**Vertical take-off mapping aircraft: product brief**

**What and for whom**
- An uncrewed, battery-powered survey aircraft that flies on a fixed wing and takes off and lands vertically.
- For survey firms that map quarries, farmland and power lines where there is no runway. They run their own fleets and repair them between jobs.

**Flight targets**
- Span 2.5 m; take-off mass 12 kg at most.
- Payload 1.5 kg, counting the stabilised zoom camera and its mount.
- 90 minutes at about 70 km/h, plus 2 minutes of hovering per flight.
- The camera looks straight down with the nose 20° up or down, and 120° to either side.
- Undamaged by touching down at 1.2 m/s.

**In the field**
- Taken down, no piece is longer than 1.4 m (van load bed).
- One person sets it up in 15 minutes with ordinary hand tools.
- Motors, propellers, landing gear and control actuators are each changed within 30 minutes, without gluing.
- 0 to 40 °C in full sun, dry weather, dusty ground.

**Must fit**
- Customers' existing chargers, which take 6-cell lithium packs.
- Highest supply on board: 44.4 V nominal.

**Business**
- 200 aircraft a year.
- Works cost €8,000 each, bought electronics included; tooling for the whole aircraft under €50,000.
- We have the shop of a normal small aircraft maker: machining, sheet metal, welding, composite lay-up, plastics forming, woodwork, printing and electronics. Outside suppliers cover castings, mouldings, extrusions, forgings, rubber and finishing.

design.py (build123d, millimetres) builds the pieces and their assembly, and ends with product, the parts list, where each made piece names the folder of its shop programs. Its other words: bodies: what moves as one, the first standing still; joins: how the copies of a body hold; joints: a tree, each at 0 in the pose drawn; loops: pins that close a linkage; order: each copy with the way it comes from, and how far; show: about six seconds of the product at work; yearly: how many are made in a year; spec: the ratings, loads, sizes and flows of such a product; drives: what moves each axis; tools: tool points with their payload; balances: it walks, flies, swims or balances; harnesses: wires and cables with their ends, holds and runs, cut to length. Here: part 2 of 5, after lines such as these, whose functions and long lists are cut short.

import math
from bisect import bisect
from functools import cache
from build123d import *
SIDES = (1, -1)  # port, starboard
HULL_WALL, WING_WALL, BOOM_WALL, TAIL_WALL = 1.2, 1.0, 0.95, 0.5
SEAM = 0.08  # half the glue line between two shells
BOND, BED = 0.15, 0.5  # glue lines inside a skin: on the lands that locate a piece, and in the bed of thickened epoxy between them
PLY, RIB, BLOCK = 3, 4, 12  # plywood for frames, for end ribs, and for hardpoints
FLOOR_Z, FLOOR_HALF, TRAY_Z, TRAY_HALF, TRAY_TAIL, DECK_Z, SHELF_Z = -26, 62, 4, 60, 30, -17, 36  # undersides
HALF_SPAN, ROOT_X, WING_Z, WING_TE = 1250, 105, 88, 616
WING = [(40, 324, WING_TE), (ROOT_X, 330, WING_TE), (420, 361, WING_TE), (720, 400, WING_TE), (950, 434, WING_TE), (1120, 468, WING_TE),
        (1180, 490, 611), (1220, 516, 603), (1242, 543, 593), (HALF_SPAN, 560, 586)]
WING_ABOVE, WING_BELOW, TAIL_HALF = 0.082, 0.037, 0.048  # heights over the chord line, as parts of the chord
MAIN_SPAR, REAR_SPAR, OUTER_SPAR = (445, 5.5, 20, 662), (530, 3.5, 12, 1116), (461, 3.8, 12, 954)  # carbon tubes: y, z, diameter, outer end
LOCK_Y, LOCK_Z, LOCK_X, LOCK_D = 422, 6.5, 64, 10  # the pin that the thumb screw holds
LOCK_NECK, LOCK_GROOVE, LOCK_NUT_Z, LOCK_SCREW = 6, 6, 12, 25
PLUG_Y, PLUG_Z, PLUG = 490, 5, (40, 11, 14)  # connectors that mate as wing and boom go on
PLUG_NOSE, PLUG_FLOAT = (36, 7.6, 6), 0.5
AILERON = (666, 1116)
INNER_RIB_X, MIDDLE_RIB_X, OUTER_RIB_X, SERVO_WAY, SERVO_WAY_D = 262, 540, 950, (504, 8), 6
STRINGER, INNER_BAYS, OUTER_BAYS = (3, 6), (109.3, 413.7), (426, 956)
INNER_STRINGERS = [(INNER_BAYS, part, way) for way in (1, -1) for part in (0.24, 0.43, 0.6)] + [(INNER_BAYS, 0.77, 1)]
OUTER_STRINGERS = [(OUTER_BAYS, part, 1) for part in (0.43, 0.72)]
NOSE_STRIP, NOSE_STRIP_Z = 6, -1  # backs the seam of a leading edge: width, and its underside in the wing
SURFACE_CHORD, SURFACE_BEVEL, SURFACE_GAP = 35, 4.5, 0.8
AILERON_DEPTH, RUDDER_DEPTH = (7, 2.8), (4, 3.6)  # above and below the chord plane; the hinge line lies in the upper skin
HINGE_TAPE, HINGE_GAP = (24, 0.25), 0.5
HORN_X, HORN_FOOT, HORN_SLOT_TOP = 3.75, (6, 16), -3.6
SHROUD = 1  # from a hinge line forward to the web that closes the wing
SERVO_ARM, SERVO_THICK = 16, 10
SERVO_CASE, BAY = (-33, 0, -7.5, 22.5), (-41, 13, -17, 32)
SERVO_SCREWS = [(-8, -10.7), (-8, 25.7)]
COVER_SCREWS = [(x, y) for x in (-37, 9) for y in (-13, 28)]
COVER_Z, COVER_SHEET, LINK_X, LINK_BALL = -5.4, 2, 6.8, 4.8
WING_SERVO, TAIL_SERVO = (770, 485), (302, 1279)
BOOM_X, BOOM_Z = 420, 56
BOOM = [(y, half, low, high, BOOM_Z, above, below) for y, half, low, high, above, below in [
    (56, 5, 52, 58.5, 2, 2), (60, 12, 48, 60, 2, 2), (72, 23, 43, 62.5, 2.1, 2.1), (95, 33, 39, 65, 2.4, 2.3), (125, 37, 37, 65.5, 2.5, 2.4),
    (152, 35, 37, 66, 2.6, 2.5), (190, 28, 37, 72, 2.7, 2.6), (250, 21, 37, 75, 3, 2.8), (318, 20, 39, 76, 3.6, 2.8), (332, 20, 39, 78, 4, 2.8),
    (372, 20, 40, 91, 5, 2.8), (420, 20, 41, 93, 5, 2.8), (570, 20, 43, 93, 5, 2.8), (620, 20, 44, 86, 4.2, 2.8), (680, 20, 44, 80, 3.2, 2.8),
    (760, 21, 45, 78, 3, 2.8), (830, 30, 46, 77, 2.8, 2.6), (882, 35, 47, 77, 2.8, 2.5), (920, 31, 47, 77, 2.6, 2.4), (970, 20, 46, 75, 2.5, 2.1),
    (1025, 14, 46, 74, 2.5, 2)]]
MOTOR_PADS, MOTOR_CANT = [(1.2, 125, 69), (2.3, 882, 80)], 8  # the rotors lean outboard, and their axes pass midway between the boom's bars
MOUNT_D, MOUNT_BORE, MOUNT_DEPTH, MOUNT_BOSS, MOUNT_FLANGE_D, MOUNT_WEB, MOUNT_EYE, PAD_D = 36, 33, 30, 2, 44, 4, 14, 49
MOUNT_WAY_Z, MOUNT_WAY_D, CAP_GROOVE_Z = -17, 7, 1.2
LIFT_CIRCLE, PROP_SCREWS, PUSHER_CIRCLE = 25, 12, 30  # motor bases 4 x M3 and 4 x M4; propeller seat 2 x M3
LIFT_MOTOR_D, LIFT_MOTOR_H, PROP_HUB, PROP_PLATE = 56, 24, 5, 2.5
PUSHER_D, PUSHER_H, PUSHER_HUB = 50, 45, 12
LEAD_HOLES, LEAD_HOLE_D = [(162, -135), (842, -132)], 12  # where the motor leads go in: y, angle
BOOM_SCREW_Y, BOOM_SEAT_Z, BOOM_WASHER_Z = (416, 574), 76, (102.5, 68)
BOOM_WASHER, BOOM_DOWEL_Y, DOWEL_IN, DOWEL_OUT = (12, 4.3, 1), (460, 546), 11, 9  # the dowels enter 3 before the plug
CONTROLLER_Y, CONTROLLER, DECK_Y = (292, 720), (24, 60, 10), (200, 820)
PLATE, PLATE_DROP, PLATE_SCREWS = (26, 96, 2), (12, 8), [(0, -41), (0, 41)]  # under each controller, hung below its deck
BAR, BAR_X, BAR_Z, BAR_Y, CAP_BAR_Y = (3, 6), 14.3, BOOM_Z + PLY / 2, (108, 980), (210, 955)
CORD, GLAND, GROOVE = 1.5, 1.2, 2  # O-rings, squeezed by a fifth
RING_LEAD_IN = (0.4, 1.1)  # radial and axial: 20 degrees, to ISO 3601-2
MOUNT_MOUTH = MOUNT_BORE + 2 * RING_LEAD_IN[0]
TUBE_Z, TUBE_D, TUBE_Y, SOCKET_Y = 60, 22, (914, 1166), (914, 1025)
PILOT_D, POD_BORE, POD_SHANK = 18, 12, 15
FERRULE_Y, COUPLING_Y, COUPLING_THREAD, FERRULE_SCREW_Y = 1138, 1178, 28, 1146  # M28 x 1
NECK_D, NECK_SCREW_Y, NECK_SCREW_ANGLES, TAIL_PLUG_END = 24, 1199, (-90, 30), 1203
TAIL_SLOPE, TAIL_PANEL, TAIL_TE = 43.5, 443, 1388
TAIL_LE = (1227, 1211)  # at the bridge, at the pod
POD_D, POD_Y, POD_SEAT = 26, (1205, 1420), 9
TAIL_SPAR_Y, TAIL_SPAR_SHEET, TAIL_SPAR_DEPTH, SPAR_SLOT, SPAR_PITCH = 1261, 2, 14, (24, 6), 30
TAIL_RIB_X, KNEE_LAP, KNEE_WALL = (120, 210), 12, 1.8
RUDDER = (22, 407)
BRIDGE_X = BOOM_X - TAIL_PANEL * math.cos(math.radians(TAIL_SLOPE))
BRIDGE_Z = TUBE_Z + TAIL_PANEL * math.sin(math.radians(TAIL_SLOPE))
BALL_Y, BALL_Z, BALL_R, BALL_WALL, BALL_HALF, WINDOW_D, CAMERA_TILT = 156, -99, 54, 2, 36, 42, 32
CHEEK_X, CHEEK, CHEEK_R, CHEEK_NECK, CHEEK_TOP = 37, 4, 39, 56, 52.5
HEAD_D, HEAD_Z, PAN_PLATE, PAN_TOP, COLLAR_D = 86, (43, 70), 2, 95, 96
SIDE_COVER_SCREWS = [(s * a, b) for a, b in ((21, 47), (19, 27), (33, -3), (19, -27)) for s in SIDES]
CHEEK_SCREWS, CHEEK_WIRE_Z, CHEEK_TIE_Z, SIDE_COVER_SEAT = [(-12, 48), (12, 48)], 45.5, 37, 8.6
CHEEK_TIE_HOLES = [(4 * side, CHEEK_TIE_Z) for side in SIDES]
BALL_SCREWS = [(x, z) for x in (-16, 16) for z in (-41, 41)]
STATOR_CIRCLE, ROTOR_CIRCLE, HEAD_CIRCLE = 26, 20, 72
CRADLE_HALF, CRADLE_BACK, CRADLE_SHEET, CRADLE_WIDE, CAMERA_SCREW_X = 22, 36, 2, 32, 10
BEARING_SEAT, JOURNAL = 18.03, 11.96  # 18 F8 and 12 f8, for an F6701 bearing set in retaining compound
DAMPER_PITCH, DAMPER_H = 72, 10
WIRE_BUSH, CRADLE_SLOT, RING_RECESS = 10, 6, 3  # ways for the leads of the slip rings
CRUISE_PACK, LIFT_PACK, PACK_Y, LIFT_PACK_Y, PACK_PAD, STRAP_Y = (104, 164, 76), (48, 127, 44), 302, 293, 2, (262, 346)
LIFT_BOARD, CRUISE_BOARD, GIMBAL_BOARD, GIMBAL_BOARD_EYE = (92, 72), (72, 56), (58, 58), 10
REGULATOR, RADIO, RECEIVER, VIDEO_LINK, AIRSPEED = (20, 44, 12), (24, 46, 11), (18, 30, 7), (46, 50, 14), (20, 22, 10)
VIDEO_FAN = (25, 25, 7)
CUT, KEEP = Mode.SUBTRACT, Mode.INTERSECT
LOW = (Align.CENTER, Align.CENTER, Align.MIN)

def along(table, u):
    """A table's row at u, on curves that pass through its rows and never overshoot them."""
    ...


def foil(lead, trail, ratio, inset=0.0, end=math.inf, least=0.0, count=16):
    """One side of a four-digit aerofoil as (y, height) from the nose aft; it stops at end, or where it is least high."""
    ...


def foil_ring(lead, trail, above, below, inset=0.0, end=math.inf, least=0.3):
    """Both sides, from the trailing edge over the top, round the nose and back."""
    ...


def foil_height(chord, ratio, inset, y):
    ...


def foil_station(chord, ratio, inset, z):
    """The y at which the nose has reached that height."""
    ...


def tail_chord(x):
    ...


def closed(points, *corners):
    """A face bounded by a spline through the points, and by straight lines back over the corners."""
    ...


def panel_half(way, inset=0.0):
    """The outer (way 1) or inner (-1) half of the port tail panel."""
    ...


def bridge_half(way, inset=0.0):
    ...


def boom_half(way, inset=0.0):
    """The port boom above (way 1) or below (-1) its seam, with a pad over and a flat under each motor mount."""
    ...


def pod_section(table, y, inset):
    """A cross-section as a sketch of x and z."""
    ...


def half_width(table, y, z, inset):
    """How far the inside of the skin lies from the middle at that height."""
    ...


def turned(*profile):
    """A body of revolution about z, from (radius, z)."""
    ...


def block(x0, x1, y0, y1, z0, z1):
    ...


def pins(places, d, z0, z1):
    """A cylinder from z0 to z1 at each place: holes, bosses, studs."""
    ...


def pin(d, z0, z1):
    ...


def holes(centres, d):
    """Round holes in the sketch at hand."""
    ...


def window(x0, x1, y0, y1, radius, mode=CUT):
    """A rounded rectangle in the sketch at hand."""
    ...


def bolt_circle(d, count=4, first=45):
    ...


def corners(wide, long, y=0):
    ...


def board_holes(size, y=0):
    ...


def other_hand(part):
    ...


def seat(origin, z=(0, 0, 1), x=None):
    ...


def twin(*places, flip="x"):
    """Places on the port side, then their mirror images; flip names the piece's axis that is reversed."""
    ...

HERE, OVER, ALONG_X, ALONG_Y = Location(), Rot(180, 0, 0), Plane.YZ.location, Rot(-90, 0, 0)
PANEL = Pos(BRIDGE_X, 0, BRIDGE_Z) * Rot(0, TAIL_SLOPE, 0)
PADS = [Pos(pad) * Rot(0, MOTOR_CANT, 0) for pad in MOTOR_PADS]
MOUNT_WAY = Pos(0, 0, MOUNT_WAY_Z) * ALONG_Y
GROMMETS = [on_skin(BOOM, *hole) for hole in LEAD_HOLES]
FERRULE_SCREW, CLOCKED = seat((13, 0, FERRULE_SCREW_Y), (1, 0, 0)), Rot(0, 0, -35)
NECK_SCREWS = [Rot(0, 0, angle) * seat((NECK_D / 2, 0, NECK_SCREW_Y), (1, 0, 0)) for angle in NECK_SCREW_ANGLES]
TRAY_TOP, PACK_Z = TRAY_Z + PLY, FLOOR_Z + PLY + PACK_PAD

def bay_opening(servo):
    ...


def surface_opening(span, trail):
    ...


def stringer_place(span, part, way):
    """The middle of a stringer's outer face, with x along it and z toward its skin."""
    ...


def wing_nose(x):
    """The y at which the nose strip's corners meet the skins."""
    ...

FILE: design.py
def rib_outline(x, end):
    """A wing rib with its holes and notches. It lies close in the nose, and leaves a thicker glue line behind."""
    close, clear = (foil_ring(*along(WING, x), WING_ABOVE, WING_BELOW, WING_WALL + gap, end) for gap in (BOND * 0.8, BED))
    with BuildSketch() as outline:
        add(closed([close[k] if 4 <= abs(k - 16) <= 7 else clear[k] for k in range(33)]))
        for inner_end, (y, z, d, outer_end) in ((ROOT_X, MAIN_SPAR), (ROOT_X, REAR_SPAR), (MAIN_SPAR[3], OUTER_SPAR)):
            if inner_end < x < outer_end:
                holes([(y, z)], d + 0.1)
        for span, part, way in INNER_STRINGERS + OUTER_STRINGERS:
            if span[0] < x < span[1]:
                line = Plane(stringer_place(span, part, way))
                _, y, z = line.origin + line.x_dir * (x - line.origin.X) / line.x_dir.X
                with Locations((y, z)):
                    Rectangle(STRINGER[0] + 0.35, 2 * STRINGER[1] + 0.2, rotation=-math.degrees(math.atan(line.z_dir.Y / line.z_dir.Z)), mode=CUT)
        if x > ROOT_X + RIB:
            window(0, wing_nose(x) + NOSE_STRIP + 0.1, -20, NOSE_STRIP_Z + RIB, 0)
            window(0, wing_nose(x) + 1, -20, 20, 0)
    return outline.sketch


def wing_rib(x, thick, end, *windows):
    with BuildPart() as rib:
        with BuildSketch(Plane.YZ):
            add(rib_outline(x + thick / 4, end))
            for opening in windows:
                window(*opening)
        extrude(amount=thick / 2, both=True)
    return rib.part


def make_root_rib():
    """Closes each wing root, and each stub of the fuselage."""
    with BuildPart() as rib:
        add(wing_rib(ROOT_X + RIB / 2, RIB, 596, (362, 404, -2, 12, 6), (546, 570, -0.5, 6.5, 3),
                     (PLUG_Y - PLUG[0] / 2 - 0.1, PLUG_Y + PLUG[0] / 2 + 0.1, PLUG_Z - PLUG[1] / 2 - 0.1, PLUG_Z + PLUG[1] / 2 + 0.1, 0)))
        add(pins([Pos(0, LOCK_Y, LOCK_Z) * ALONG_X], LOCK_D + 0.2, -RIB, RIB), mode=CUT)
    return rib.part


def make_inner_rib():
    return wing_rib(INNER_RIB_X, PLY, 598, (370, 402, -3, 12, 6), (471, 502, -3.5, 12.5, 6))


def make_boom_rib():
    """The hardpoint: its foot stands on the boom, with a screw at each end, and two dowels and the boom's socket between them."""
    foot, (front, rear) = BOOM_SEAT_Z - WING_Z, BOOM_SCREW_Y
    with BuildPart() as rib:
        with BuildSketch(Plane.YZ):
            add(rib_outline(BOOM_X + BLOCK / 2, 596))
            Polygon((front - 10, foot), (rear + 10, foot), (rear + 10, 0), (rear - 28, 0), (rear - 36, -3), (rear - 60, -3), (PLUG_Y - 25, -6), (front - 10, -6), align=None)
            window(PLUG_Y - PLUG[0] / 2 - 0.1, PLUG_Y + PLUG[0] / 2 + 0.1, foot, foot + RIB, 0)
            window(PLUG_Y - PLUG[0] / 2 - 2.1, PLUG_Y + PLUG[0] / 2 + 2.1, foot + RIB - 0.05, foot + PLUG[2] + 0.05, 0)
            holes([SERVO_WAY], SERVO_WAY_D)
            window(front - BOOM_WASHER[0] / 2 - 0.2, front + BOOM_WASHER[0] / 2 + 0.2, BOOM_WASHER_Z[0] - WING_Z, 30, 0)
        extrude(amount=BLOCK / 2, both=True)
        add(pins([(0, front)], 4.2, foot, 30) + pins([(0, rear)], 6.5, foot, 30), mode=CUT)
        add(pins([(0, y) for y in BOOM_DOWEL_Y], 4.1, foot, foot + DOWEL_IN), mode=CUT)
    return rib.part


def make_middle_rib():
    return wing_rib(MIDDLE_RIB_X, PLY, 598, (402, 428, -2.5, 11, 5), (489, 516, -2, 10, 5))


def make_inner_hinge_rib():
    return wing_rib(AILERON[0] - RIB / 2, RIB, 596, (497, 518, -2, 9, 5))


def make_servo_rib():
    return wing_rib(WING_SERVO[0] + BAY[1] + PLY / 2, PLY, WING_TE - SURFACE_CHORD - SHROUD - PLY, (430, 449, -1.5, 8.5, 4))


def make_outer_rib():
    return wing_rib(OUTER_RIB_X, PLY, WING_TE - SURFACE_CHORD - SHROUD - PLY, (474, 506, -2, 9, 5))


def make_outer_hinge_rib():
    return wing_rib(AILERON[1] + RIB / 2, RIB, 596)


def shroud_web(span, chord, above, below, inset, eased=0.0):
    """Joins the two skins ahead of a control surface, and so closes the torsion box"""
    def height(x, ratio):
        return foil_height(chord(x), ratio, inset, chord(x)[1] - SURFACE_CHORD - SHROUD)

    stations = [span[0] + k * (span[1] - span[0]) / 6 for k in range(7)]
    with BuildPart() as web:
        with BuildSketch(Plane.XZ):
            Polygon(*((x, eased - height(x, below)) for x in stations), *((x, height(x, above)) for x in stations[::-1]), align=None)
        extrude(amount=PLY / 2, both=True)
    return web.part


def make_aileron_web():
    return shroud_web(AILERON, lambda x: along(WING, x), WING_ABOVE, WING_BELOW, WING_WALL + BOND * 0.8, 0.1)


def joiner_stop(spar):
    """A foam plug bonded into a spar: it keeps the joiner in the middle, and gives 3 to one that is too long"""
    with BuildPart() as disc:
        Cylinder(spar[2] / 2 - 1.05, 6, align=LOW)
    return disc.part


def make_main_joiner_stop():
    return joiner_stop(MAIN_SPAR)


def make_rear_joiner_stop():
    return joiner_stop(REAR_SPAR)


def make_lock_pin():
    """The thumb screw's tip clamps the floor of the groove, however the pin is turned and within 1 along it"""
    r, neck, half, reach = LOCK_D / 2, LOCK_NECK / 2, LOCK_GROOVE / 2, ROOT_X + RIB - LOCK_X
    return turned((0, -9), (r - 1, -9), (r, -8), (r, -half), (neck, -half), (neck, half), (r, half), (r, reach), (7.5, reach), (7.5, reach + 2), (0, reach + 2))


# ---------------------------------------------------------------- control surfaces and their linkages

def surface_section(depth):
    """y and z about the hinge line, with the nose bevelled below it."""
    above, below = depth
    return [(HINGE_GAP, 0), (HINGE_GAP, -1), (SURFACE_BEVEL, -above - below), (SURFACE_CHORD, -0.6 - above), (SURFACE_CHORD, 0.6 - above)]


def horn_slot():
    with BuildSketch() as slot:
        with Locations((0, sum(HORN_FOOT) / 2)):
            SlotCenterToCenter(HORN_FOOT[1] - HORN_FOOT[0], 2.6, rotation=90)
    return slot.sketch


def control_surface(span, depth, servo_x):
    with BuildPart() as surface:
        with BuildSketch(Plane.YZ.offset(span[0] + SURFACE_GAP)):
            Polygon(*surface_section(depth), align=None)
        extrude(amount=span[1] - span[0] - 2 * SURFACE_GAP)
        extrude(Pos(servo_x + HORN_X, 0, HORN_SLOT_TOP) * horn_slot(), amount=-8, mode=CUT)
    return surface.part


def make_port_aileron():
    return control_surface(AILERON, AILERON_DEPTH, WING_SERVO[0])


def make_starboard_aileron():
    return other_hand(make_port_aileron())


def make_port_ruddervator():
    return control_surface(RUDDER, RUDDER_DEPTH, TAIL_SERVO[0])


def make_starboard_ruddervator():
    return other_hand(make_port_ruddervator())


def skin_hinge(span, depth, chord, ratio):
    """Aramid tape, bonded on the skin and on the control surface over its whole span. It has no play, and is renewed from outside."""
    half, sections = HINGE_TAPE[0] / 2, []
    fall = (0.6 - depth[0]) * (half - HINGE_GAP) / (SURFACE_CHORD - HINGE_GAP)
    for x in (span[0] + SURFACE_GAP, sum(span) / 2, span[1] - SURFACE_GAP):
        on_wing = [(y, foil_height(chord(x), ratio, 0, chord(x)[1] - SURFACE_CHORD + y) - depth[0]) for y in (-half, -HINGE_GAP)]
        under = [Vector(x, y, z + SEAM) for y, z in (*on_wing, (HINGE_GAP, 0), (half, fall))]
        sections.append(Face(Wire.make_polygon(under + [p + (0, 0, HINGE_TAPE[1]) for p in under[::-1]])))
    with BuildPart() as tape:
        loft(sections)
    return tape.part


def make_port_aileron_hinge():
    return skin_hinge(AILERON, AILERON_DEPTH, lambda x: along(WING, x), WING_ABOVE)


def make_port_ruddervator_hinge():
    return skin_hinge(RUDDER, RUDDER_DEPTH, tail_chord, TAIL_HALF)


def make_control_horn():
    (front, back), top = HORN_FOOT, HORN_SLOT_TOP - 0.1
    with BuildPart() as horn:
        with BuildSketch(Plane.YZ):
            Polygon((front, top), (front, -10), (-1.6, 2.4 - SERVO_ARM), (1.8, -SERVO_ARM - 2.4), (back, -10), (back, top), align=None)
            with Locations((0, -SERVO_ARM)):
                Circle(3.2)
            holes([(0, -SERVO_ARM)], 2)
        extrude(amount=1.25, both=True)
    return horn.part


def make_port_servo_mount():
    with BuildPart() as mount:
        add(block(*BAY, COVER_Z, SERVO_THICK / 2 + 0.8))
        add(block(SERVO_CASE[0] - 0.4, 0.4, SERVO_CASE[2] - 0.4, SERVO_CASE[3] + 0.4, -6, 6), mode=CUT)
        add(block(0, 8, -7.9, 7.9, -6, 6), mode=CUT)  # room for the arm
        add(block(-12.5, -3.5, -14, 29, -6, 0.75), mode=CUT)  # seats of the lugs
        add(block(BAY[0], SERVO_CASE[0], 10, 20, -6, 2.5), mode=CUT)  # room for the plug
        add(pins(SERVO_SCREWS + COVER_SCREWS, 1.8, -6, 6), mode=CUT)
    return mount.part


def make_starboard_servo_mount():
    return other_hand(make_port_servo_mount())


def make_servo_cover():
    with BuildPart() as cover:
        with BuildSketch():
            window(*BAY, 4, Mode.ADD)
            window(2, 6, -8.5, 8.5, 1.5)
            holes(COVER_SCREWS, 2.4)
        extrude(amount=COVER_SHEET / 2, both=True)
    return cover.part


# ---------------------------------------------------------------- booms

def saddle():
    """The room for the wing's underside in the top of the pylon, as a sketch of y and z."""
    line = [(y, WING_Z - z) for y, z in foil(*along(WING, BOOM_X - 18), WING_BELOW, -0.35)][2:]
    (front, z), back = line[0], line[-1][0] + 12
    with BuildSketch() as room:
        add(closed(line, (back, line[-1][1] + 1), (back, z + 30), (front - 20, z + 30), (front - 20, z + 15), (front - 6, z + 1)))
        fillet(room.vertices().sort_by_distance((front - 6, z + 1))[0], 9)
    return room.sketch


def boom_openings(way):
    depth = BOOM_WALL / 2 if way > 0 else MOUNT_DEPTH - BOOM_WALL / 2
    with BuildSketch() as plan:
        with Locations(*((x - depth * math.sin(math.radians(MOTOR_CANT)), y) for x, y, _ in MOTOR_PADS)):
            Circle(MOUNT_D / 2 + 0.1)
        if way < 0:
            with Locations(*((0, y) for y in CONTROLLER_Y)):
                RectangleRounded(PLATE[0] + 1, PLATE[1] + 1, 7.5)
    return plan.sketch


def boom_shell(way):
    with BuildPart() as shell:
        add(boom_half(way))
        add(boom_half(way, BOOM_WALL), mode=CUT)
        extrude(boom_openings(way), amount=100, mode=CUT)
    return shell.part


@cache
def make_port_upper_boom_shell():
    with BuildPart() as shell:
        add(boom_shell(1))
        extrude(Plane.YZ * saddle(), amount=30, both=True, mode=CUT)
    return shell.part


@cache
def make_port_lower_boom_shell():
    with BuildPart() as shell:
        add(boom_shell(-1))
        add(pins(GROMMETS, LEAD_HOLE_D, -4, 4) + pins([(0, BOOM_SCREW_Y[1])], 8, 30, 50), mode=CUT)
    return shell.part


def make_starboard_upper_boom_shell():
    return other_hand(make_port_upper_boom_shell())


def make_starboard_lower_boom_shell():
    return other_hand(make_port_lower_boom_shell())


def bar_room(layers, play, rounded=False):
    """The room for both bars (one layer), or for them and their cap bars (two), as a sketch of x and z."""
    wide, high = BAR[0] + play, layers * BAR[1]
    with BuildSketch() as room:
        with Locations(*((side * BAR_X, BAR_Z + high / 2) for side in SIDES)):
            SlotCenterToCenter(high, wide, rotation=90) if rounded else Rectangle(wide, high + play)
    return room.sketch


def hardpoint(y, beam):
    with BuildPart() as former:
        with BuildSketch(Plane.XZ):
            add(pod_section(BOOM, y + BLOCK / 2, BOOM_WALL + BOND))
            window(-30, 30, BOOM_SEAT_Z, 120, 0)
            window(-BAR_X, BAR_X, 50, BOOM_SEAT_Z - beam, 1)
            add(bar_room(2, 0.3), mode=CUT)
        extrude(amount=BLOCK / 2, both=True)
    return former.part


def make_front_hardpoint():
    with BuildPart() as former:
        add(hardpoint(BOOM_SCREW_Y[0], 10))
        add(pin(6.5, BOOM_SEAT_Z - 12, BOOM_SEAT_Z), mode=CUT)
    return former.part


def make_rear_hardpoint():
    with BuildPart() as former:
        add(hardpoint(BOOM_SCREW_Y[1], BOOM_SEAT_Z - BOOM_WASHER_Z[1]))
        add(pin(4.2, 60, BOOM_SEAT_Z) + pin(8, 40, 55), mode=CUT)
    return former.part


def deck_outline(start, end, z):
    """A level deck that reaches the boom's walls at that height."""
    with BuildSketch() as outline:
        add(closed([(half_width(BOOM, y, z, BOOM_WALL + BOND), y) for y in (start + k * (end - start) / 16 for k in range(17))], (0, end), (0, start)))
        mirror(about=Plane.YZ)
    return outline.sketch


def make_plug_deck():
    """Lies between the hardpoints and the pylon's walls; the wing's dowels find its two holes before the plug meets its socket."""
    with BuildPart() as deck:
        with BuildSketch():
            add(deck_outline(BOOM_SCREW_Y[0] + BLOCK / 2, BOOM_SCREW_Y[1] - BLOCK / 2, BOOM_SEAT_Z))
            window(-PLUG[1] / 2 - 0.1, PLUG[1] / 2 + 0.1, PLUG_Y - PLUG[0] / 2 - 0.1, PLUG_Y + PLUG[0] / 2 + 0.1, 0)
            holes([(0, y) for y in BOOM_DOWEL_Y], 4.2)
        extrude(amount=RIB)
    return deck.part


def controller_deck(start, end, middle):
    """Laps the boom's seam from inside and carries the carbon bars; a motor controller hangs in its opening."""
    with BuildPart() as deck:
        with BuildSketch():
            add(deck_outline(start, end, BOOM_Z - PLY / 2))
            with Locations((0, middle)):
                Rectangle(CONTROLLER[0] + 1, CONTROLLER[1] + 4, mode=CUT)
                holes(PLATE_SCREWS, 3.4)
        extrude(amount=PLY / 2, both=True)
    return deck.part


def make_front_controller_deck():
    return controller_deck(DECK_Y[0], BOOM_SCREW_Y[0] - BLOCK / 2, CONTROLLER_Y[0])


def make_rear_controller_deck():
    return controller_deck(BOOM_SCREW_Y[1] + BLOCK / 2, DECK_Y[1], CONTROLLER_Y[1])


def make_controller_plate():
    """Closes the boom under a controller, and gives its heat to the rotor's wash"""
    with BuildPart() as plate:
        with BuildSketch():
            RectangleRounded(*PLATE[:2], 7)
            holes(PLATE_SCREWS, 3.4)
        extrude(amount=-PLATE[2])
    return plate.part


def mount_windows(end):
    """Where the bars pass the front (0) or rear (1) motor mount, in the mount's axes."""
    return PADS[end].inverse() * (Plane.XZ.offset(-MOTOR_PADS[end][1]) * bar_room(end + 1, 0.2, rounded=True))


def motor_mount(end):
    """A cup that is bonded on the bars and in both shells. The motor's screws go in from below, between the bars.

    Its mouth leads the cap's O-ring in at 20 degrees; tumbling rounds the lead-in's edges."""
    r, flange, web = MOUNT_D / 2, -BOOM_WALL - 2 * BOND, MOUNT_BOSS - MOUNT_WEB
    with BuildPart() as cup:
        add(turned((MOUNT_EYE / 2, MOUNT_BOSS), (r - 0.6, MOUNT_BOSS), (r, 0), (r, flange), (MOUNT_FLANGE_D / 2, flange), (MOUNT_FLANGE_D / 2, flange - 1.5), (r, flange - 1.5),
                   (r, 0.4 - MOUNT_DEPTH), (r - 0.4, -MOUNT_DEPTH), (MOUNT_MOUTH / 2, -MOUNT_DEPTH), (MOUNT_BORE / 2, RING_LEAD_IN[1] - MOUNT_DEPTH),
                   (MOUNT_BORE / 2, web), (MOUNT_EYE / 2, web)))
        add(pins(bolt_circle(LIFT_CIRCLE), 3.4, web, MOUNT_BOSS), mode=CUT)
        extrude(mount_windows(end), amount=MOUNT_D, both=True, mode=CUT)
    return cup.part


def make_motor_mount():
    return motor_mount(0)


def make_rear_motor_mount():
    with BuildPart() as cup:
        add(motor_mount(1))
        add(pins([MOUNT_WAY], MOUNT_WAY_D, -MOUNT_D, MOUNT_D), mode=CUT)  # way for the tail's lead
    return cup.part


def make_mount_cap():
    """Pushed into the motor mount from below, and held there by its O-ring."""
    spigot, root, low, high = MOUNT_BORE / 2 - 0.1, MOUNT_BORE / 2 - GLAND, CAP_GROOVE_Z, CAP_GROOVE_Z + GROOVE
    return turned((0, -1.5), (19, -1.5), (19, 0), (spigot, 0), (spigot, low), (root, low), (root, high), (spigot, high), (spigot, 4.4), (spigot - 0.6, 5),
                  (12.5, 5), (12.5, 0), (0, 0))


def make_tube_socket():
    """Solid: it bonds the tail tube between the bars, and to both shells"""
    (front, back), inner = SOCKET_Y, BAR_X - BAR[0] / 2 - BOND
    with BuildPart() as socket:
        loft([Plane.XZ.offset(-y) * pod_section(BOOM, y, BOOM_WALL + 1.2 * BOND) for y in (front + k * (back - front) / 8 for k in range(9))])
        add([block(*sorted((side * inner, side * 40)), front + PLY, back + 1, 40, 80) for side in SIDES], mode=CUT)
        extrude(Plane.XZ.offset(-front) * bar_room(2, 2 * BOND), amount=-PLY, mode=CUT)
        add(pins([Pos(0, 0, TUBE_Z) * ALONG_Y], TUBE_D + 0.15, front - 1, back + 1), mode=CUT)
    return socket.part


def make_tube_ferrule():
    """Bonded and screwed on the tail tube, with the coupling's thread; z is the airframe's y."""
    bore, thread = TUBE_D / 2 + 0.05, COUPLING_THREAD / 2
    with BuildPart() as ferrule:
        add(turned((bore + 0.4, FERRULE_Y), (12.5, FERRULE_Y), (13, FERRULE_Y + 0.5), (13, COUPLING_Y - 18), (thread, COUPLING_Y - 17), (thread, COUPLING_Y - 5),
                   (13, COUPLING_Y - 4), (13, COUPLING_Y), (PILOT_D / 2, COUPLING_Y), (PILOT_D / 2, TUBE_Y[1]), (bore, TUBE_Y[1]), (bore, FERRULE_Y + 0.4)))
        add(pins([FERRULE_SCREW], 3, -4, 1), mode=CUT)
    return ferrule.part


def make_pod_ferrule():
    """Bonded in the tail pod. Its pilot enters the tube ferrule 5 before the plug meets its socket, and the ring draws its flange home.

    An O-ring keeps the ring from shaking loose; two screws in the neck clamp the plug with their tips, and their heads stand clear."""
    groove, root, neck, tip = COUPLING_Y + 3.6, 12.2 - GLAND, NECK_D / 2, TUBE_Y[1] + 0.3
    bore, pilot, shank = POD_BORE / 2, PILOT_D / 2 - 0.03, POD_SHANK / 2 - 0.05
    with BuildPart() as ferrule:
        add(turned((bore, tip), (pilot - 1.5, tip), (pilot, tip + 2.5), (pilot, COUPLING_Y), (13.3, COUPLING_Y), (13.3, COUPLING_Y + 3),
                   (neck, COUPLING_Y + 3), (neck, groove), (root, groove), (root, groove + GROOVE), (neck, groove + GROOVE),
                   (neck, NECK_SCREW_Y - 3.5), (neck - 0.5, NECK_SCREW_Y - 3), (neck - 0.5, POD_Y[0]),
                   (shank, POD_Y[0]), (shank, POD_Y[0] + 39.5), (shank - 0.5, POD_Y[0] + 40), (bore, POD_Y[0] + 40)))
        add(pins(NECK_SCREWS, 2.5, -8, 1), mode=CUT)
    return ferrule.part


def make_coupling_ring():
    """Its lip rides up the O-ring on a lead-in of 20 degrees each time the tail goes on."""
    thread, lip, shoulder = COUPLING_THREAD / 2, NECK_D / 2 + 0.2, COUPLING_Y + 3
    return turned((thread, COUPLING_Y - 22), (15.2, COUPLING_Y - 22), (15.7, COUPLING_Y - 21.5), (15.7, COUPLING_Y + 4.5), (14.2, COUPLING_Y + 6),
                  (lip, COUPLING_Y + 6), (lip, shoulder + RING_LEAD_IN[1]), (lip + RING_LEAD_IN[0], shoulder), (thread, shoulder))


# ---------------------------------------------------------------- tail

def mitre(x, toward, way):
    """What is trimmed off a skin's end, seen from above, where panel and bridge meet."""
    lean = way * math.tan(math.radians(TAIL_SLOPE / 2))
    line = [(x + toward * (z * lean - SEAM), y) for y, z in foil(*tail_chord(0), TAIL_HALF, TAIL_WALL * (way > 0))[4:]]
    (x0, y0), (x1, y1), beyond = line[0], line[-1], x + 12 * toward
    nose = x - toward * (SEAM + 0.8 * (way < 0))
    return closed(line, (x1, y1 + 14), (beyond, y1 + 14), (beyond, 2 * TAIL_LE[0] - y0), (2 * nose - x0, 2 * TAIL_LE[0] - y0))


def panel_openings(way):
    with BuildSketch() as plan:
        add(surface_opening(RUDDER, TAIL_TE))
        if way < 0:
            add(bay_opening(TAIL_SERVO))
    return plan.sketch


@cache
def panel_skin(way):
    with BuildPart() as skin:
        add(panel_half(way))
        add(panel_half(way, TAIL_WALL), mode=CUT)
        split(bisect_by=Plane.XZ.offset(-TAIL_TE))
        extrude(mitre(0, -1, way), amount=30, both=True, mode=CUT)
        extrude(panel_openings(way), amount=30, both=True, mode=CUT)
    return skin.part


def make_port_outer_tail_skin():
    return panel_skin(1)


def make_port_inner_tail_skin():
    return panel_skin(-1)


def make_starboard_outer_tail_skin():
    return other_hand(panel_skin(1))


def make_starboard_inner_tail_skin():
    return other_hand(panel_skin(-1))


@cache
def bridge_skin(way):
    with BuildPart() as skin:
        add(bridge_half(way))
        add(bridge_half(way, TAIL_WALL), mode=CUT)
        split(bisect_by=Plane.XZ.offset(-TAIL_TE))
        extrude(mitre(BRIDGE_X, 1, way), amount=30, both=True, mode=CUT)
    return skin.part


def make_port_upper_bridge_skin():
    return bridge_skin(1)


def make_port_lower_bridge_skin():
    return bridge_skin(-1)


def make_starboard_upper_bridge_skin():
    return other_hand(bridge_skin(1))


def make_starboard_lower_bridge_skin():
    return other_hand(bridge_skin(-1))


def make_tail_spar():
    """One arch from pod to pod. Each tenon is forked, and passes over the servo's lead"""
    def depth(x):
        return foil_height(tail_chord(x), TAIL_HALF, TAIL_WALL + BOND, TAIL_SPAR_Y - TAIL_SPAR_SHEET / 2)

    def on_leg(x, z=0.0):
        p = (PANEL * Pos(x, 0, z)).position
        return p.X, p.Z

    mitre = depth(0) * math.tan(math.radians(TAIL_SLOPE / 2))
    root = TAIL_PANEL - POD_SEAT - 0.5
    side = [(mitre, -depth(0)), (root, -depth(root)), (root, -TAIL_SPAR_DEPTH / 2), (TAIL_PANEL + 7, -TAIL_SPAR_DEPTH / 2)]
    side += [(x, -z) for x, z in side[:0:-1]] + [(-mitre, depth(0))]
    with BuildPart() as spar:
        with BuildSketch(Plane.XZ):
            Polygon((0, BRIDGE_Z - depth(0)), *(on_leg(x, z) for x, z in side), (0, BRIDGE_Z + depth(0)), align=None)
            with Locations(*(((k + 0.5) * SPAR_PITCH, BRIDGE_Z) for k in range(2))):
                SlotOverall(*SPAR_SLOT, mode=CUT)
            with Locations(*(on_leg((k + 0.5) * SPAR_PITCH) for k in range(1, 13))):
                SlotOverall(*SPAR_SLOT, rotation=-TAIL_SLOPE, mode=CUT)
            with Locations(on_leg(TAIL_PANEL + 5)):
                SlotCenterToCenter(10, 5, rotation=-TAIL_SLOPE, mode=CUT)
            mirror(about=Plane.YZ)
        extrude(amount=TAIL_SPAR_SHEET / 2, both=True)
    return spar.part

def knee(front, back, *hollows):
    """An elbow inside a corner of the tail, in the panel's axes. The skins of panel and bridge are lapped on it"""
    def section(inset):
        return closed(foil_ring(*tail_chord(0), TAIL_HALF, TAIL_HALF, TAIL_WALL + BOND + inset, TAIL_TE - 16))

    corner = Plane.YZ.rotated((0, -TAIL_SLOPE / 2, 0))
    with BuildSketch() as rooms:
        for y0, y1 in hollows:
            window(y0, y1, -20, 20, 0, Mode.ADD)
        add(section(KNEE_WALL), mode=KEEP)
    with BuildPart() as elbow:
        with BuildSketch(Plane.YZ):
            add(section(0))
            window(front, back, -20, 20, 0, KEEP)
            add(rooms.sketch, mode=CUT)
        extrude(amount=KNEE_LAP, both=True)
        split(bisect_by=corner)
        mirror(about=corner)
    return elbow.part


def make_front_tail_knee():
    return knee(POD_Y[0], TAIL_SPAR_Y - TAIL_SPAR_SHEET / 2, (1234, 1258))


def make_rear_tail_knee():
    return knee(TAIL_SPAR_Y + TAIL_SPAR_SHEET / 2, TAIL_TE, (1264, 1298), (1300, 1340))


def tail_nose_strip(span, chord, *legs):
    """Backs the seam of a leading edge, and stands on the spar with its legs"""
    def front(x):
        return foil_station(chord(x), TAIL_HALF, TAIL_WALL + BOND * 0.8, PLY / 2)

    with BuildPart() as strip:
        with BuildSketch():
            Polygon(*((x, front(x)) for x in span), *((x, front(x) + NOSE_STRIP) for x in span[::-1]), align=None)
            for x in (k * SPAR_PITCH for k in legs):
                window(x - NOSE_STRIP / 2, x + NOSE_STRIP / 2, front(x) + 1, TAIL_SPAR_Y - TAIL_SPAR_SHEET / 2, 0, Mode.ADD)
        extrude(amount=PLY / 2, both=True)
    return strip.part


def make_tail_nose_strip():
    return tail_nose_strip((KNEE_LAP + BOND, TAIL_PANEL - POD_SEAT - 1), tail_chord, 2, 6, 10, 14)


def make_bridge_nose_strip():
    reach = BRIDGE_X - KNEE_LAP - BOND
    return tail_nose_strip((-reach, reach), lambda x: tail_chord(0), -2, 2)


def tail_rib(x, end=TAIL_TE - 16, bond=BOND):
    with BuildPart() as rib:
        with BuildSketch(Plane.YZ):
            add(closed(foil_ring(*tail_chord(x), TAIL_HALF, TAIL_HALF, TAIL_WALL + bond, end)))
            window(POD_Y[0], TAIL_SPAR_Y + TAIL_SPAR_SHEET / 2, -20, 20, 0)
            window(1280, 1322, -3.2, 3.2, 3)
        extrude(amount=RIB / 2, both=True)
    return rib.part


def make_upper_tail_rib():
    return tail_rib(RUDDER[0] - RIB)


def make_second_tail_rib():
    return tail_rib(TAIL_RIB_X[0], TAIL_TE - SURFACE_CHORD - SHROUD - PLY, 0.18)


def make_third_tail_rib():
    return tail_rib(TAIL_RIB_X[1], TAIL_TE - SURFACE_CHORD - SHROUD - PLY)


def make_lower_tail_rib():
    return tail_rib(RUDDER[1])


def make_bridge_rib():
    return tail_rib(0)


def make_ruddervator_web():
    return shroud_web(RUDDER, tail_chord, TAIL_HALF, TAIL_HALF, TAIL_WALL + BOND * 0.8)


def make_tail_pod():
    """In the panel's axes, about the tube's line; the panel's root sits in its recess."""
    radius, (front, back) = POD_D / 2, POD_Y
    with BuildPart() as hollow:
        add(ALONG_Y * turned((0, TAIL_SPAR_Y + 8), (4, TAIL_SPAR_Y + 8), (radius - 2, TAIL_SPAR_Y + 18), (radius - 2, back - 20), (0, back - 6)))
        split(bisect_by=Plane.YZ.offset(2 - POD_SEAT))
    with BuildPart() as pod:
        with BuildSketch():
            with BuildLine():
                Polyline((0, back), (0, TAIL_SPAR_Y + 10), (4, TAIL_SPAR_Y + 10), (4, front + 46), (POD_SHANK / 2, front + 41),
                         (POD_SHANK / 2, front), (radius, front), (radius, back - 20))
                EllipticalCenterArc((0, back - 20), radius, 20, start_angle=0, arc_size=90)
            make_face()
        revolve(axis=Axis.Y)
        add(hollow.part, mode=CUT)
        with BuildSketch(Plane.YZ.offset(1.5 - POD_SEAT)):  # a cuff round the recess
            add(closed(foil_ring(*tail_chord(TAIL_PANEL - POD_SEAT), TAIL_HALF, TAIL_HALF, -1.5, TAIL_TE + 2)))
        extrude(amount=POD_SEAT - radius - 1.8)
        add(block(-POD_SEAT, 0, TAIL_SPAR_Y + 24, TAIL_SPAR_Y + 56, -3, 3), mode=CUT)  # way for the servo lead
        with BuildSketch(Plane.YZ.offset(BOND - POD_SEAT)):
            add(closed(foil_ring(*tail_chord(TAIL_PANEL - POD_SEAT), TAIL_HALF, TAIL_HALF, -BOND, TAIL_TE + 0.5)))
        extrude(amount=-10, mode=CUT)
        add(block(-POD_SEAT, 7.1, TAIL_SPAR_Y - TAIL_SPAR_SHEET / 2 - 0.15, TAIL_SPAR_Y + TAIL_SPAR_SHEET / 2 + 0.15, -TAIL_SPAR_DEPTH / 2 - 0.1, TAIL_SPAR_DEPTH / 2 + 0.1), mode=CUT)
    return pod.part


# ---------------------------------------------------------------- gimbal

def make_gimbal_collar():
    """Lines the hole in the belly; the fork's head turns in it with a plain gap all round."""
    return turned((HEAD_D / 2 + 2.5, CHEEK_TOP + 1), (COLLAR_D / 2, CHEEK_TOP + 1), (COLLAR_D / 2, HEAD_Z[1]), (HEAD_D / 2 + 2.5, HEAD_Z[1]))


def make_damper_plate():
    with BuildPart() as plate:
        with BuildSketch():
            RectangleRounded(*GIMBAL_BOARD, 4)
            for angle in (45, -45):
                SlotCenterToCenter(DAMPER_PITCH * math.sqrt(2), 13, rotation=angle)
            holes(corners(DAMPER_PITCH, DAMPER_PITCH) + board_holes(GIMBAL_BOARD), 3.2)
            holes(bolt_circle(STATOR_CIRCLE), 2.7)
            holes([(0, 0)], 14)
            window(-9.5, 9.5, -3, 3, 1)  # the gimbal's plug passes here
        extrude(amount=PAN_PLATE)
    return plate.part


def make_pan_plate():
    with BuildPart() as plate:
        with BuildSketch():
            Circle(HEAD_D / 2 - 1)
            holes(bolt_circle(STATOR_CIRCLE), 2.7)
            holes(bolt_circle(HEAD_CIRCLE), 3.2)
            holes(bolt_circle(58, first=0), 18)
            holes([(0, 0)], WIRE_BUSH)
        extrude(amount=PAN_PLATE)
    return plate.part


def make_fork_head():
    low, top = HEAD_Z
    with BuildPart() as head:
        add(pin(HEAD_D, low, top))
        add(pin(HEAD_D - 5, BALL_R + 3, top), mode=CUT)
        add(pins(bolt_circle(HEAD_CIRCLE), 11, BALL_R, top))
        add(pins(bolt_circle(HEAD_CIRCLE), 2.4, top - 10, top), mode=CUT)
        add(pins([(0, 4.6)], 4, BALL_R, top - 1))  # post for a cable tie
        Sphere(BALL_R + 1.2, rotation=(0, 90, 0), mode=CUT)
        for cheek in twin(Pos(CHEEK_X, 0, 0) * ALONG_X):
            add(cheek * block(-30, 30, 0, CHEEK_TOP + 0.2, 0, 10), mode=CUT)
            add([cheek * hole for hole in pins(CHEEK_SCREWS, 4, -5.5, 0)], mode=CUT)
            add(cheek * block(-4, 4, CHEEK_WIRE_Z + 2.5, top, -7, 0), mode=CUT)  # way for the wires
    return head.part


def cheek_outline(inset=0.0):
    with BuildSketch() as outline:
        Circle(CHEEK_R - inset)
        window(inset - CHEEK_NECK / 2, CHEEK_NECK / 2 - inset, 0, CHEEK_TOP - inset, 1.5, Mode.ADD)
    return outline.sketch


def make_fork_cheek():
    """One carries the tilt motor, the other the tilt bearing."""
    with BuildPart() as cheek:
        with BuildSketch():
            add(cheek_outline())
            holes([(0, 0)], BEARING_SEAT)
            holes(bolt_circle(STATOR_CIRCLE), 2.7)
            holes(SIDE_COVER_SCREWS, 2.5)
            holes(CHEEK_SCREWS, 3.2)
            window(-4, 4, CHEEK_WIRE_Z - 3, CHEEK_TOP + 5, 2)
            holes(CHEEK_TIE_HOLES, 3.2)
            holes([(0, 24), (0, -24)], 17)
            holes([(22, 0), (-22, 0)], 12)
        extrude(amount=CHEEK)
    return cheek.part


def side_cover_body(inset):
    with BuildPart() as body:
        with BuildSketch(Plane.XZ):
            with BuildLine():
                ThreePointArc((CHEEK_R - inset, 2), (30.5 - inset * 0.6, 10.3 - inset * 0.8), (18, 15.5 - inset))
                Polyline((18, 15.5 - inset), (16.5, 17 - inset), (0, 17 - inset), (0, 0), (CHEEK_R - inset, 0), (CHEEK_R - inset, 2))
            make_face()
        revolve(axis=Axis.Z)
        with BuildSketch(Plane.XZ.offset(-12)):
            with BuildLine():
                half = CHEEK_NECK / 2 - inset
                ThreePointArc((half, 5.5 - inset), (0, 9 - inset), (-half, 5.5 - inset))
                Polyline((-half, 5.5 - inset), (-half, 0), (half, 0), (half, 5.5 - inset))
            make_face()
        extrude(amount=CHEEK_TOP - inset - 12, dir=(0, 1, 0))
    return body.part


def make_side_cover():
    with BuildPart() as room:
        add(side_cover_body(1.6))
        add(pins(SIDE_COVER_SCREWS, 9.5, -1, 20), mode=CUT)
    with BuildPart() as cover:
        add(side_cover_body(0))
        add(room.part, mode=CUT)
        add(pins(SIDE_COVER_SCREWS, 7, 0, SIDE_COVER_SEAT))
        add(pins(SIDE_COVER_SCREWS, 2.8, 0, 20), mode=CUT)
        add(pins(SIDE_COVER_SCREWS, 5.6, SIDE_COVER_SEAT, 20), mode=CUT)
    return cover.part


def ball_half(way):
    """The rear (way 1) or front (-1) half of the camera ball, with its four screw posts."""
    with BuildPart() as room:
        Sphere(BALL_R - BALL_WALL, rotation=(0, 90, 90 * way))
        Box(2 * (BALL_HALF - BALL_WALL), 120, 120, mode=KEEP)
        add(block(-60, 60, -60, -46, -60, 60), mode=CUT)
        add(pins([Pos(x, 0, z) * ALONG_Y for x, z in BALL_SCREWS], 8, -60, 60), mode=CUT)
        add(pins([Pos(s * CAMERA_SCREW_X, 0, 0) * ALONG_Y for s in SIDES], 10, CRADLE_BACK + CRADLE_SHEET, 60), mode=CUT)
    with BuildPart() as half:
        Sphere(BALL_R, rotation=(0, 90, 90 * way))
        add(block(-BALL_HALF, BALL_HALF, *sorted((0, 60 * way)), -60, 60), mode=KEEP)
        add(room.part, mode=CUT)
        add(pins([ALONG_X], 37, -60, 60), mode=CUT)
    return half.part


def make_ball_front():
    with BuildPart() as half:
        add(ball_half(-1))
        add(pins([ALONG_Y], WINDOW_D + 0.2, -60, -48), mode=CUT)
        add(pins([ALONG_Y], WINDOW_D - 5, -60, -40), mode=CUT)
        posts = [Pos(x, 0, z) * ALONG_Y for x, z in BALL_SCREWS]
        add(pins(posts, 2.5, -60, 1), mode=CUT)
        add(pins(posts, 4.8, -60, -3), mode=CUT)
        add([seat((x, 0, z), (0, 1, 0), (x, 0, z)) * block(0, 12, -2.3, 2.3, -60, -23) for x, z in BALL_SCREWS], mode=CUT)
    return half.part


def make_ball_rear():
    with BuildPart() as half:
        add(ball_half(1))
        add(pins([Pos(x, 0, z) * ALONG_Y for x, z in BALL_SCREWS], 1.8, -1, 8), mode=CUT)
        bosses = [Pos(s * CAMERA_SCREW_X, 0, 0) * ALONG_Y for s in SIDES]
        add(pins(bosses, 3.4, 30, 60), mode=CUT)
        add(pins(bosses, 6.2, CRADLE_BACK + 8, 60), mode=CUT)
    return half.part


def make_camera_cradle():
    outside = CRADLE_HALF + CRADLE_SHEET
    with BuildPart() as cradle:
        with BuildSketch():
            window(-outside, outside, -30, CRADLE_BACK + CRADLE_SHEET, 2 * CRADLE_SHEET, Mode.ADD)
            window(-CRADLE_HALF, CRADLE_HALF, -40, CRADLE_BACK, CRADLE_SHEET)
        extrude(amount=CRADLE_WIDE / 2, both=True)
        with BuildSketch(Plane.YZ):
            window(-40, 0, -20, 20, 0, Mode.ADD)
            holes([(0, 0)], CRADLE_WIDE)
            Circle(WIRE_BUSH / 2)
            with Locations(*bolt_circle(ROTOR_CIRCLE)):
                Circle(1.35)
        extrude(amount=30, both=True, mode=CUT)
        add(block(0, outside, -CRADLE_SLOT / 2, CRADLE_SLOT / 2, 0, CRADLE_WIDE), mode=CUT)  # the camera's lead lies here
        add(pins([Pos(s * CAMERA_SCREW_X, 0, 0) * ALONG_Y for s in SIDES], 3.4, 30, 60), mode=CUT)
    return cradle.part


def make_tilt_trunnion():
    """z runs out along the tilt axis."""
    start, end = CRADLE_HALF + CRADLE_SHEET, CHEEK_X + CHEEK
    with BuildPart() as shaft:
        add(turned((4, start), (13.5, start), (13.5, start + 4), (6.8, start + 4), (6.8, CHEEK_X - 0.8), (JOURNAL / 2, CHEEK_X - 0.8),
                   (JOURNAL / 2, end - 0.4), (5.6, end), (4, end)))
        add(pins(bolt_circle(ROTOR_CIRCLE), 2.5, start, start + 4), mode=CUT)
    return shaft.part


# ---------------------------------------------------------------- bought parts

HEADS = {("ISO4762", 2): (3.8, 2, 1.5), ("ISO4762", 3): (5.5, 3, 2.5), ("ISO4762", 4): (7, 4, 3), ("ISO7380", 2.5): (4.7, 1.4, 1.5),
         ("ISO7380", 3): (5.7, 1.65, 2), ("ISO7380", 4): (7.6, 2.2, 2.5), ("TAPPING", 2.2): (4.2, 1.8, 0), ("TAPPING", 2.9): (5.5, 2.4, 0)}


@cache
def screw(standard, d, length):
    across, high, key = HEADS[standard, d]
    crown = [(across / 2, 0.9 * high), (0.45 * across, high)] if standard == "ISO4762" else [(across / 2, 0.2 * high), (0.42 * across, 0.65 * high), (0.27 * across, high)]
    with BuildPart() as part:
        add(turned((0, -length), (0.38 * d, -length), (d / 2, 0.12 * d - length), (d / 2, 0), (across / 2, 0), *crown, (0, high)))
        with BuildSketch(Plane.XY.offset(high)):
            if key:
                RegularPolygon(key / 2, 6, major_radius=False)
            else:
                Rectangle(0.9 * d, 0.2 * d)
                Rectangle(0.2 * d, 0.9 * d)
        extrude(amount=-0.6 * high, mode=CUT)
    return part.part


def tube(outside, bore, z0, z1):
    return turned((bore / 2, z0), (outside / 2, z0), (outside / 2, z1), (bore / 2, z1))


def dowel(d, length):
    return turned((0, 0), (0.4 * d, 0), (d / 2, 0.1 * d), (d / 2, length - 0.1 * d), (0.4 * d, length), (0, length))


def o_ring(root):
    """Stretched over the root of its groove."""
    return Solid.make_torus((root + CORD) / 2, CORD / 2)


def hexagon(d, flats, high, collar=0.0):
    with BuildPart() as nut:
        with BuildSketch():
            RegularPolygon(flats / 2, 6, major_radius=False)
        extrude(amount=high)
        if collar:
            add(pin(0.9 * flats, high, high + collar))
        add(pin(d, 0, high + collar), mode=CUT)
    return nut.part


def thumb_screw(d, length, across, high):
    with BuildPart() as part:
        add(pin(d, -length, 0) + pin(across, 0, high))
        add(pins(bolt_circle(across + 0.6, 16), 1.4, 0, high), mode=CUT)
    return part.part


def make_tail_tube():
    with BuildPart() as part:
        add(tube(TUBE_D, TUBE_D - 2, *TUBE_Y))
        add(pins([FERRULE_SCREW], 3.2, -5, 1), mode=CUT)
    return part.part


def motor_base(d, circle, thread, hub):
    with BuildPart() as base:
        add(turned((4.2, 0), (d / 2 - 3, 0), (d / 2 - 0.5, 3), (d / 2 - 0.5, 4.5), (8, 4.5), (8, hub), (3.03, hub), (3.03, 2), (4.2, 2)))
        add(pins(bolt_circle(circle), thread, 0, 4.5), mode=CUT)
    return base.part


def motor_winding(d, top):
    with BuildPart() as stator:
        with BuildSketch(Plane.XY.offset(6)):
            Circle(12)
            for k in range(12):
                with Locations(Rot(0, 0, 30 * k)):
                    Polygon((11, -2.2), (d / 2 - 5, -4.6), (d / 2 - 5, 4.6), (11, 2.2), align=None)
            holes([(0, 0)], 16)
        extrude(amount=top - 6)
    return stator.part


def motor_bell(d, top):
    """The flux ring with its fourteen magnets."""
    with BuildPart() as ring:
        add(tube(d, d - 3, 5.1, top))
        with BuildSketch(Plane.XY.offset(6)):
            with PolarLocations(d / 2 - 2.4, 14):
                Rectangle(2.2, 7)
        extrude(amount=top - 6)
    return ring.part


def motor_cap(d, rim, seat_z, spoke_top, stud, stud_length):
    """The spoked end of the bell, with the shaft and the propeller's seat."""
    with BuildPart() as cap:
        add(turned((0, 0.6), (3.9, 0.6), (3.9, 1.95), (3, 1.95), (3, spoke_top - 5), (10, spoke_top - 5), (10, spoke_top - 2.6), (d / 2 - 3, rim), (d / 2, rim),
                   (d / 2, rim + 1.2), (d / 2 - 2, rim + 2.2), (11, spoke_top), (11, seat_z), (stud / 2, seat_z), (stud / 2, seat_z + stud_length), (0, seat_z + stud_length)))
        with BuildSketch(Plane.XY.offset(rim)) as vents:
            Circle(d / 2 - 3.2)
            holes([(0, 0)], 24)
            for k in range(4):
                Rectangle(d, 4, rotation=45 * k, mode=CUT)
            fillet(vents.vertices(), 1.5)
        extrude(amount=20, mode=CUT)
    return cap.part


def make_lift_motor_cap():
    with BuildPart() as cap:
        add(motor_cap(LIFT_MOTOR_D, 14.5, LIFT_MOTOR_H, LIFT_MOTOR_H - 0.5, 4, PROP_HUB - 1))
        add(pins(bolt_circle(PROP_SCREWS, 2, 0), 3, LIFT_MOTOR_H - 6, LIFT_MOTOR_H), mode=CUT)
    return cap.part


def propeller(radius, pitch, hub, bore, chords, hand):
    """Two twisted blades through (radius, chord, thickness); hand 1 pulls toward +z when it turns left."""
    root, sections = chords[0][0], []
    for r in (root + (radius - root) * k / 14 for k in range(15)):
        chord, thick = along(chords, r)
        angle = math.atan(pitch / (2 * math.pi * r)) * math.tanh(((r - root) / 42) ** 2)
        across = Plane((r, 0, hub / 2 + 3 * ((r - root) / radius) ** 2), (0, math.cos(angle), hand * math.sin(angle)), (1, 0, 0))
        ring = [across.from_local_coords((hand * chord / 2 * y, thick / 2 * z * (1 + 0.3 * y))) for y, z in bolt_circle(2, 16, 180)]
        sections.append(Wire([Edge.make_spline(ring[1:], parameters=list(range(15))), Edge.make_line(ring[-1], ring[1])]))
    blade = Solid.make_loft(sections)
    with BuildPart() as part:
        add(pin(23, 0, hub))
        add(blade)
        add(blade.rotate(Axis.Z, 180))
        add(pin(bore, 0, hub), mode=CUT)
    return part.part


def lift_propeller(hand):
    chords = [(7, 15, 4), (26, 19, 3.4), (48, 31, 3), (72, 37, 2.8), (100, 35, 2.5), (130, 30, 2.1), (160, 24, 1.7), (186, 17, 1.4), (203, 10, 1.1)]
    with BuildPart() as part:
        add(propeller(203, 140, PROP_HUB, 4.05, chords, hand))
        add(pins(bolt_circle(PROP_SCREWS, 2, 0), 3.1, 0, PROP_HUB), mode=CUT)
    return part.part


def make_pusher_propeller():
    chords = [(6, 17, 10), (26, 19, 8), (48, 25, 6), (72, 30, 4.8), (100, 30, 4), (128, 26, 3.2), (155, 21, 2.5), (176, 15, 1.9), (190.5, 7, 1.3)]
    return propeller(190.5, 203, PUSHER_HUB, 8.1, chords, -1)


def make_propeller_plate():
    with BuildPart() as plate:
        add(tube(20, 4.2, 0, PROP_PLATE))
        add(pins(bolt_circle(PROP_SCREWS, 2, 0), 3.2, 0, PROP_PLATE), mode=CUT)
    return plate.part


def make_servo_case():
    with BuildPart() as case:
        add(block(*SERVO_CASE, -SERVO_THICK / 2, SERVO_THICK / 2))
        fillet(case.edges().filter_by(Axis.X), 1)
        add(block(-12, -4, -13.5, 28.5, -0.75, 0.75))
        add(pins(SERVO_SCREWS, 2.4, -1, 1) + pins([ALONG_X], 5.06, -5, 0), mode=CUT)
    return case.part


def make_servo_arm():
    with BuildPart() as arm:
        with BuildSketch(Plane.YZ.offset(2.5)):
            Circle(4)
            Polygon((3.6, 0), (-3.6, 0), (-2.5, -SERVO_ARM), (2.5, -SERVO_ARM), align=None)
            with Locations((0, -SERVO_ARM)):
                Circle(2.5)
            holes([(0, -SERVO_ARM)], 2)
        extrude(amount=2.5)
        add(pins([ALONG_X], 5, -4.95, 3))
    return arm.part


def make_ball_link():
    """Its eye turns on the ball, about x; the pushrod screws into the shank along z."""
    with BuildPart() as link:
        add(pins([ALONG_X], 7, -1.3, 1.3) + pin(3.2, 2.8, 6) + pin(4.2, 6, 14))
        add(pin(2, 6, 14), mode=CUT)
        Sphere(LINK_BALL / 2 + 0.02, rotation=(0, 90, 0), mode=CUT)
    return link.part


def make_link_ball():
    with BuildPart() as ball:
        Sphere(LINK_BALL / 2, rotation=(0, 90, 0))
        Box(3.6, 6, 6, mode=KEEP)
        add(pins([ALONG_X], 2.06, -2, 2), mode=CUT)
    return ball.part


def connector(male):
    """The mating face is z = 0, the body lies behind it along z; a shoulder bears on the back of a rib. The contacts float in it."""
    long, wide, deep = PLUG
    with BuildPart() as part:
        Box(long, wide, deep, align=LOW)
        add(block(-long / 2 - 2, long / 2 + 2, -wide / 2, wide / 2, RIB, deep))
        with BuildSketch():
            SlotOverall(*(size + 2 * PLUG_FLOAT * (not male) for size in PLUG_NOSE[:2]))
        if male:
            extrude(amount=-PLUG_NOSE[2])
            chamfer(part.edges().group_by(Axis.Z)[0], 1)
        else:
            extrude(amount=PLUG_NOSE[2] + 0.5, mode=CUT)
    return part.part


def make_grommet():
    r = LEAD_HOLE_D / 2
    return turned((r - 1.2, -2.8), (r + 1.2, -2.8), (r + 1.2, -1.8), (r, -1.6), (r, 0), (r + 1.5, 0), (r + 1.5, 0.8), (r, 1.4), (r - 1.2, 0.8))


def make_tail_socket():
    return turned((0, TUBE_Y[1] - 14), (9.95, TUBE_Y[1] - 14), (9.95, TUBE_Y[1]), (5.3, TUBE_Y[1]), (4.8, TUBE_Y[1] - 0.5), (4.8, TUBE_Y[1] - 8), (0, TUBE_Y[1] - 8))


def make_tail_plug():
    """Its three contacts are concentric, so it mates at any angle."""
    face, r = TUBE_Y[1], POD_BORE / 2 - 0.02
    return turned((0, face - 7), (3.7, face - 7), (4.5, face - 6), (4.5, face + 0.3), (r, face + 0.3), (r, TAIL_PLUG_END), (0, TAIL_PLUG_END))


def unit(size, radius=2, fins=0):
    """A cased module or battery, standing on z = 0."""
    with BuildPart() as case:
        Box(*size, align=LOW)
        fillet(case.edges().filter_by(Axis.Y), radius)
        if fins:
            with Locations((0, 0, size[2])):
                with GridLocations(3.4, 1, fins, 1):
                    Box(1.8, size[1] - 12, 4, mode=CUT)
    return case.part


def make_video_link():
    """Its own fan blows down into the fins, as the air in the nose stands still"""
    top, rotor = VIDEO_LINK[2], VIDEO_FAN[0] - 2
    with BuildPart() as case:
        add(unit(VIDEO_LINK, fins=10))
        with Locations((0, 0, top)):
            Box(*VIDEO_FAN, align=LOW)
        add(tube(rotor, rotor / 2, top, top + VIDEO_FAN[2]), mode=CUT)
    return case.part


def make_battery_strap():
    def loop(grow):
        low, shoulder, top = FLOOR_Z - grow, PACK_Z + CRUISE_PACK[2], PACK_Z + CRUISE_PACK[2] + LIFT_PACK[2] + grow
        side = [(CRUISE_PACK[0] / 2 + grow, low), (CRUISE_PACK[0] / 2 + grow, shoulder), (LIFT_PACK[0] + 0.6 + grow, top)]
        return side + [(-x, z) for x, z in side[::-1]]

    with BuildPart() as strap:
        with BuildSketch(Plane.XZ):
            Polygon(*loop(1.2), align=None)
            Polygon(*loop(0), align=None, mode=CUT)
        extrude(amount=10, both=True)
    return strap.part
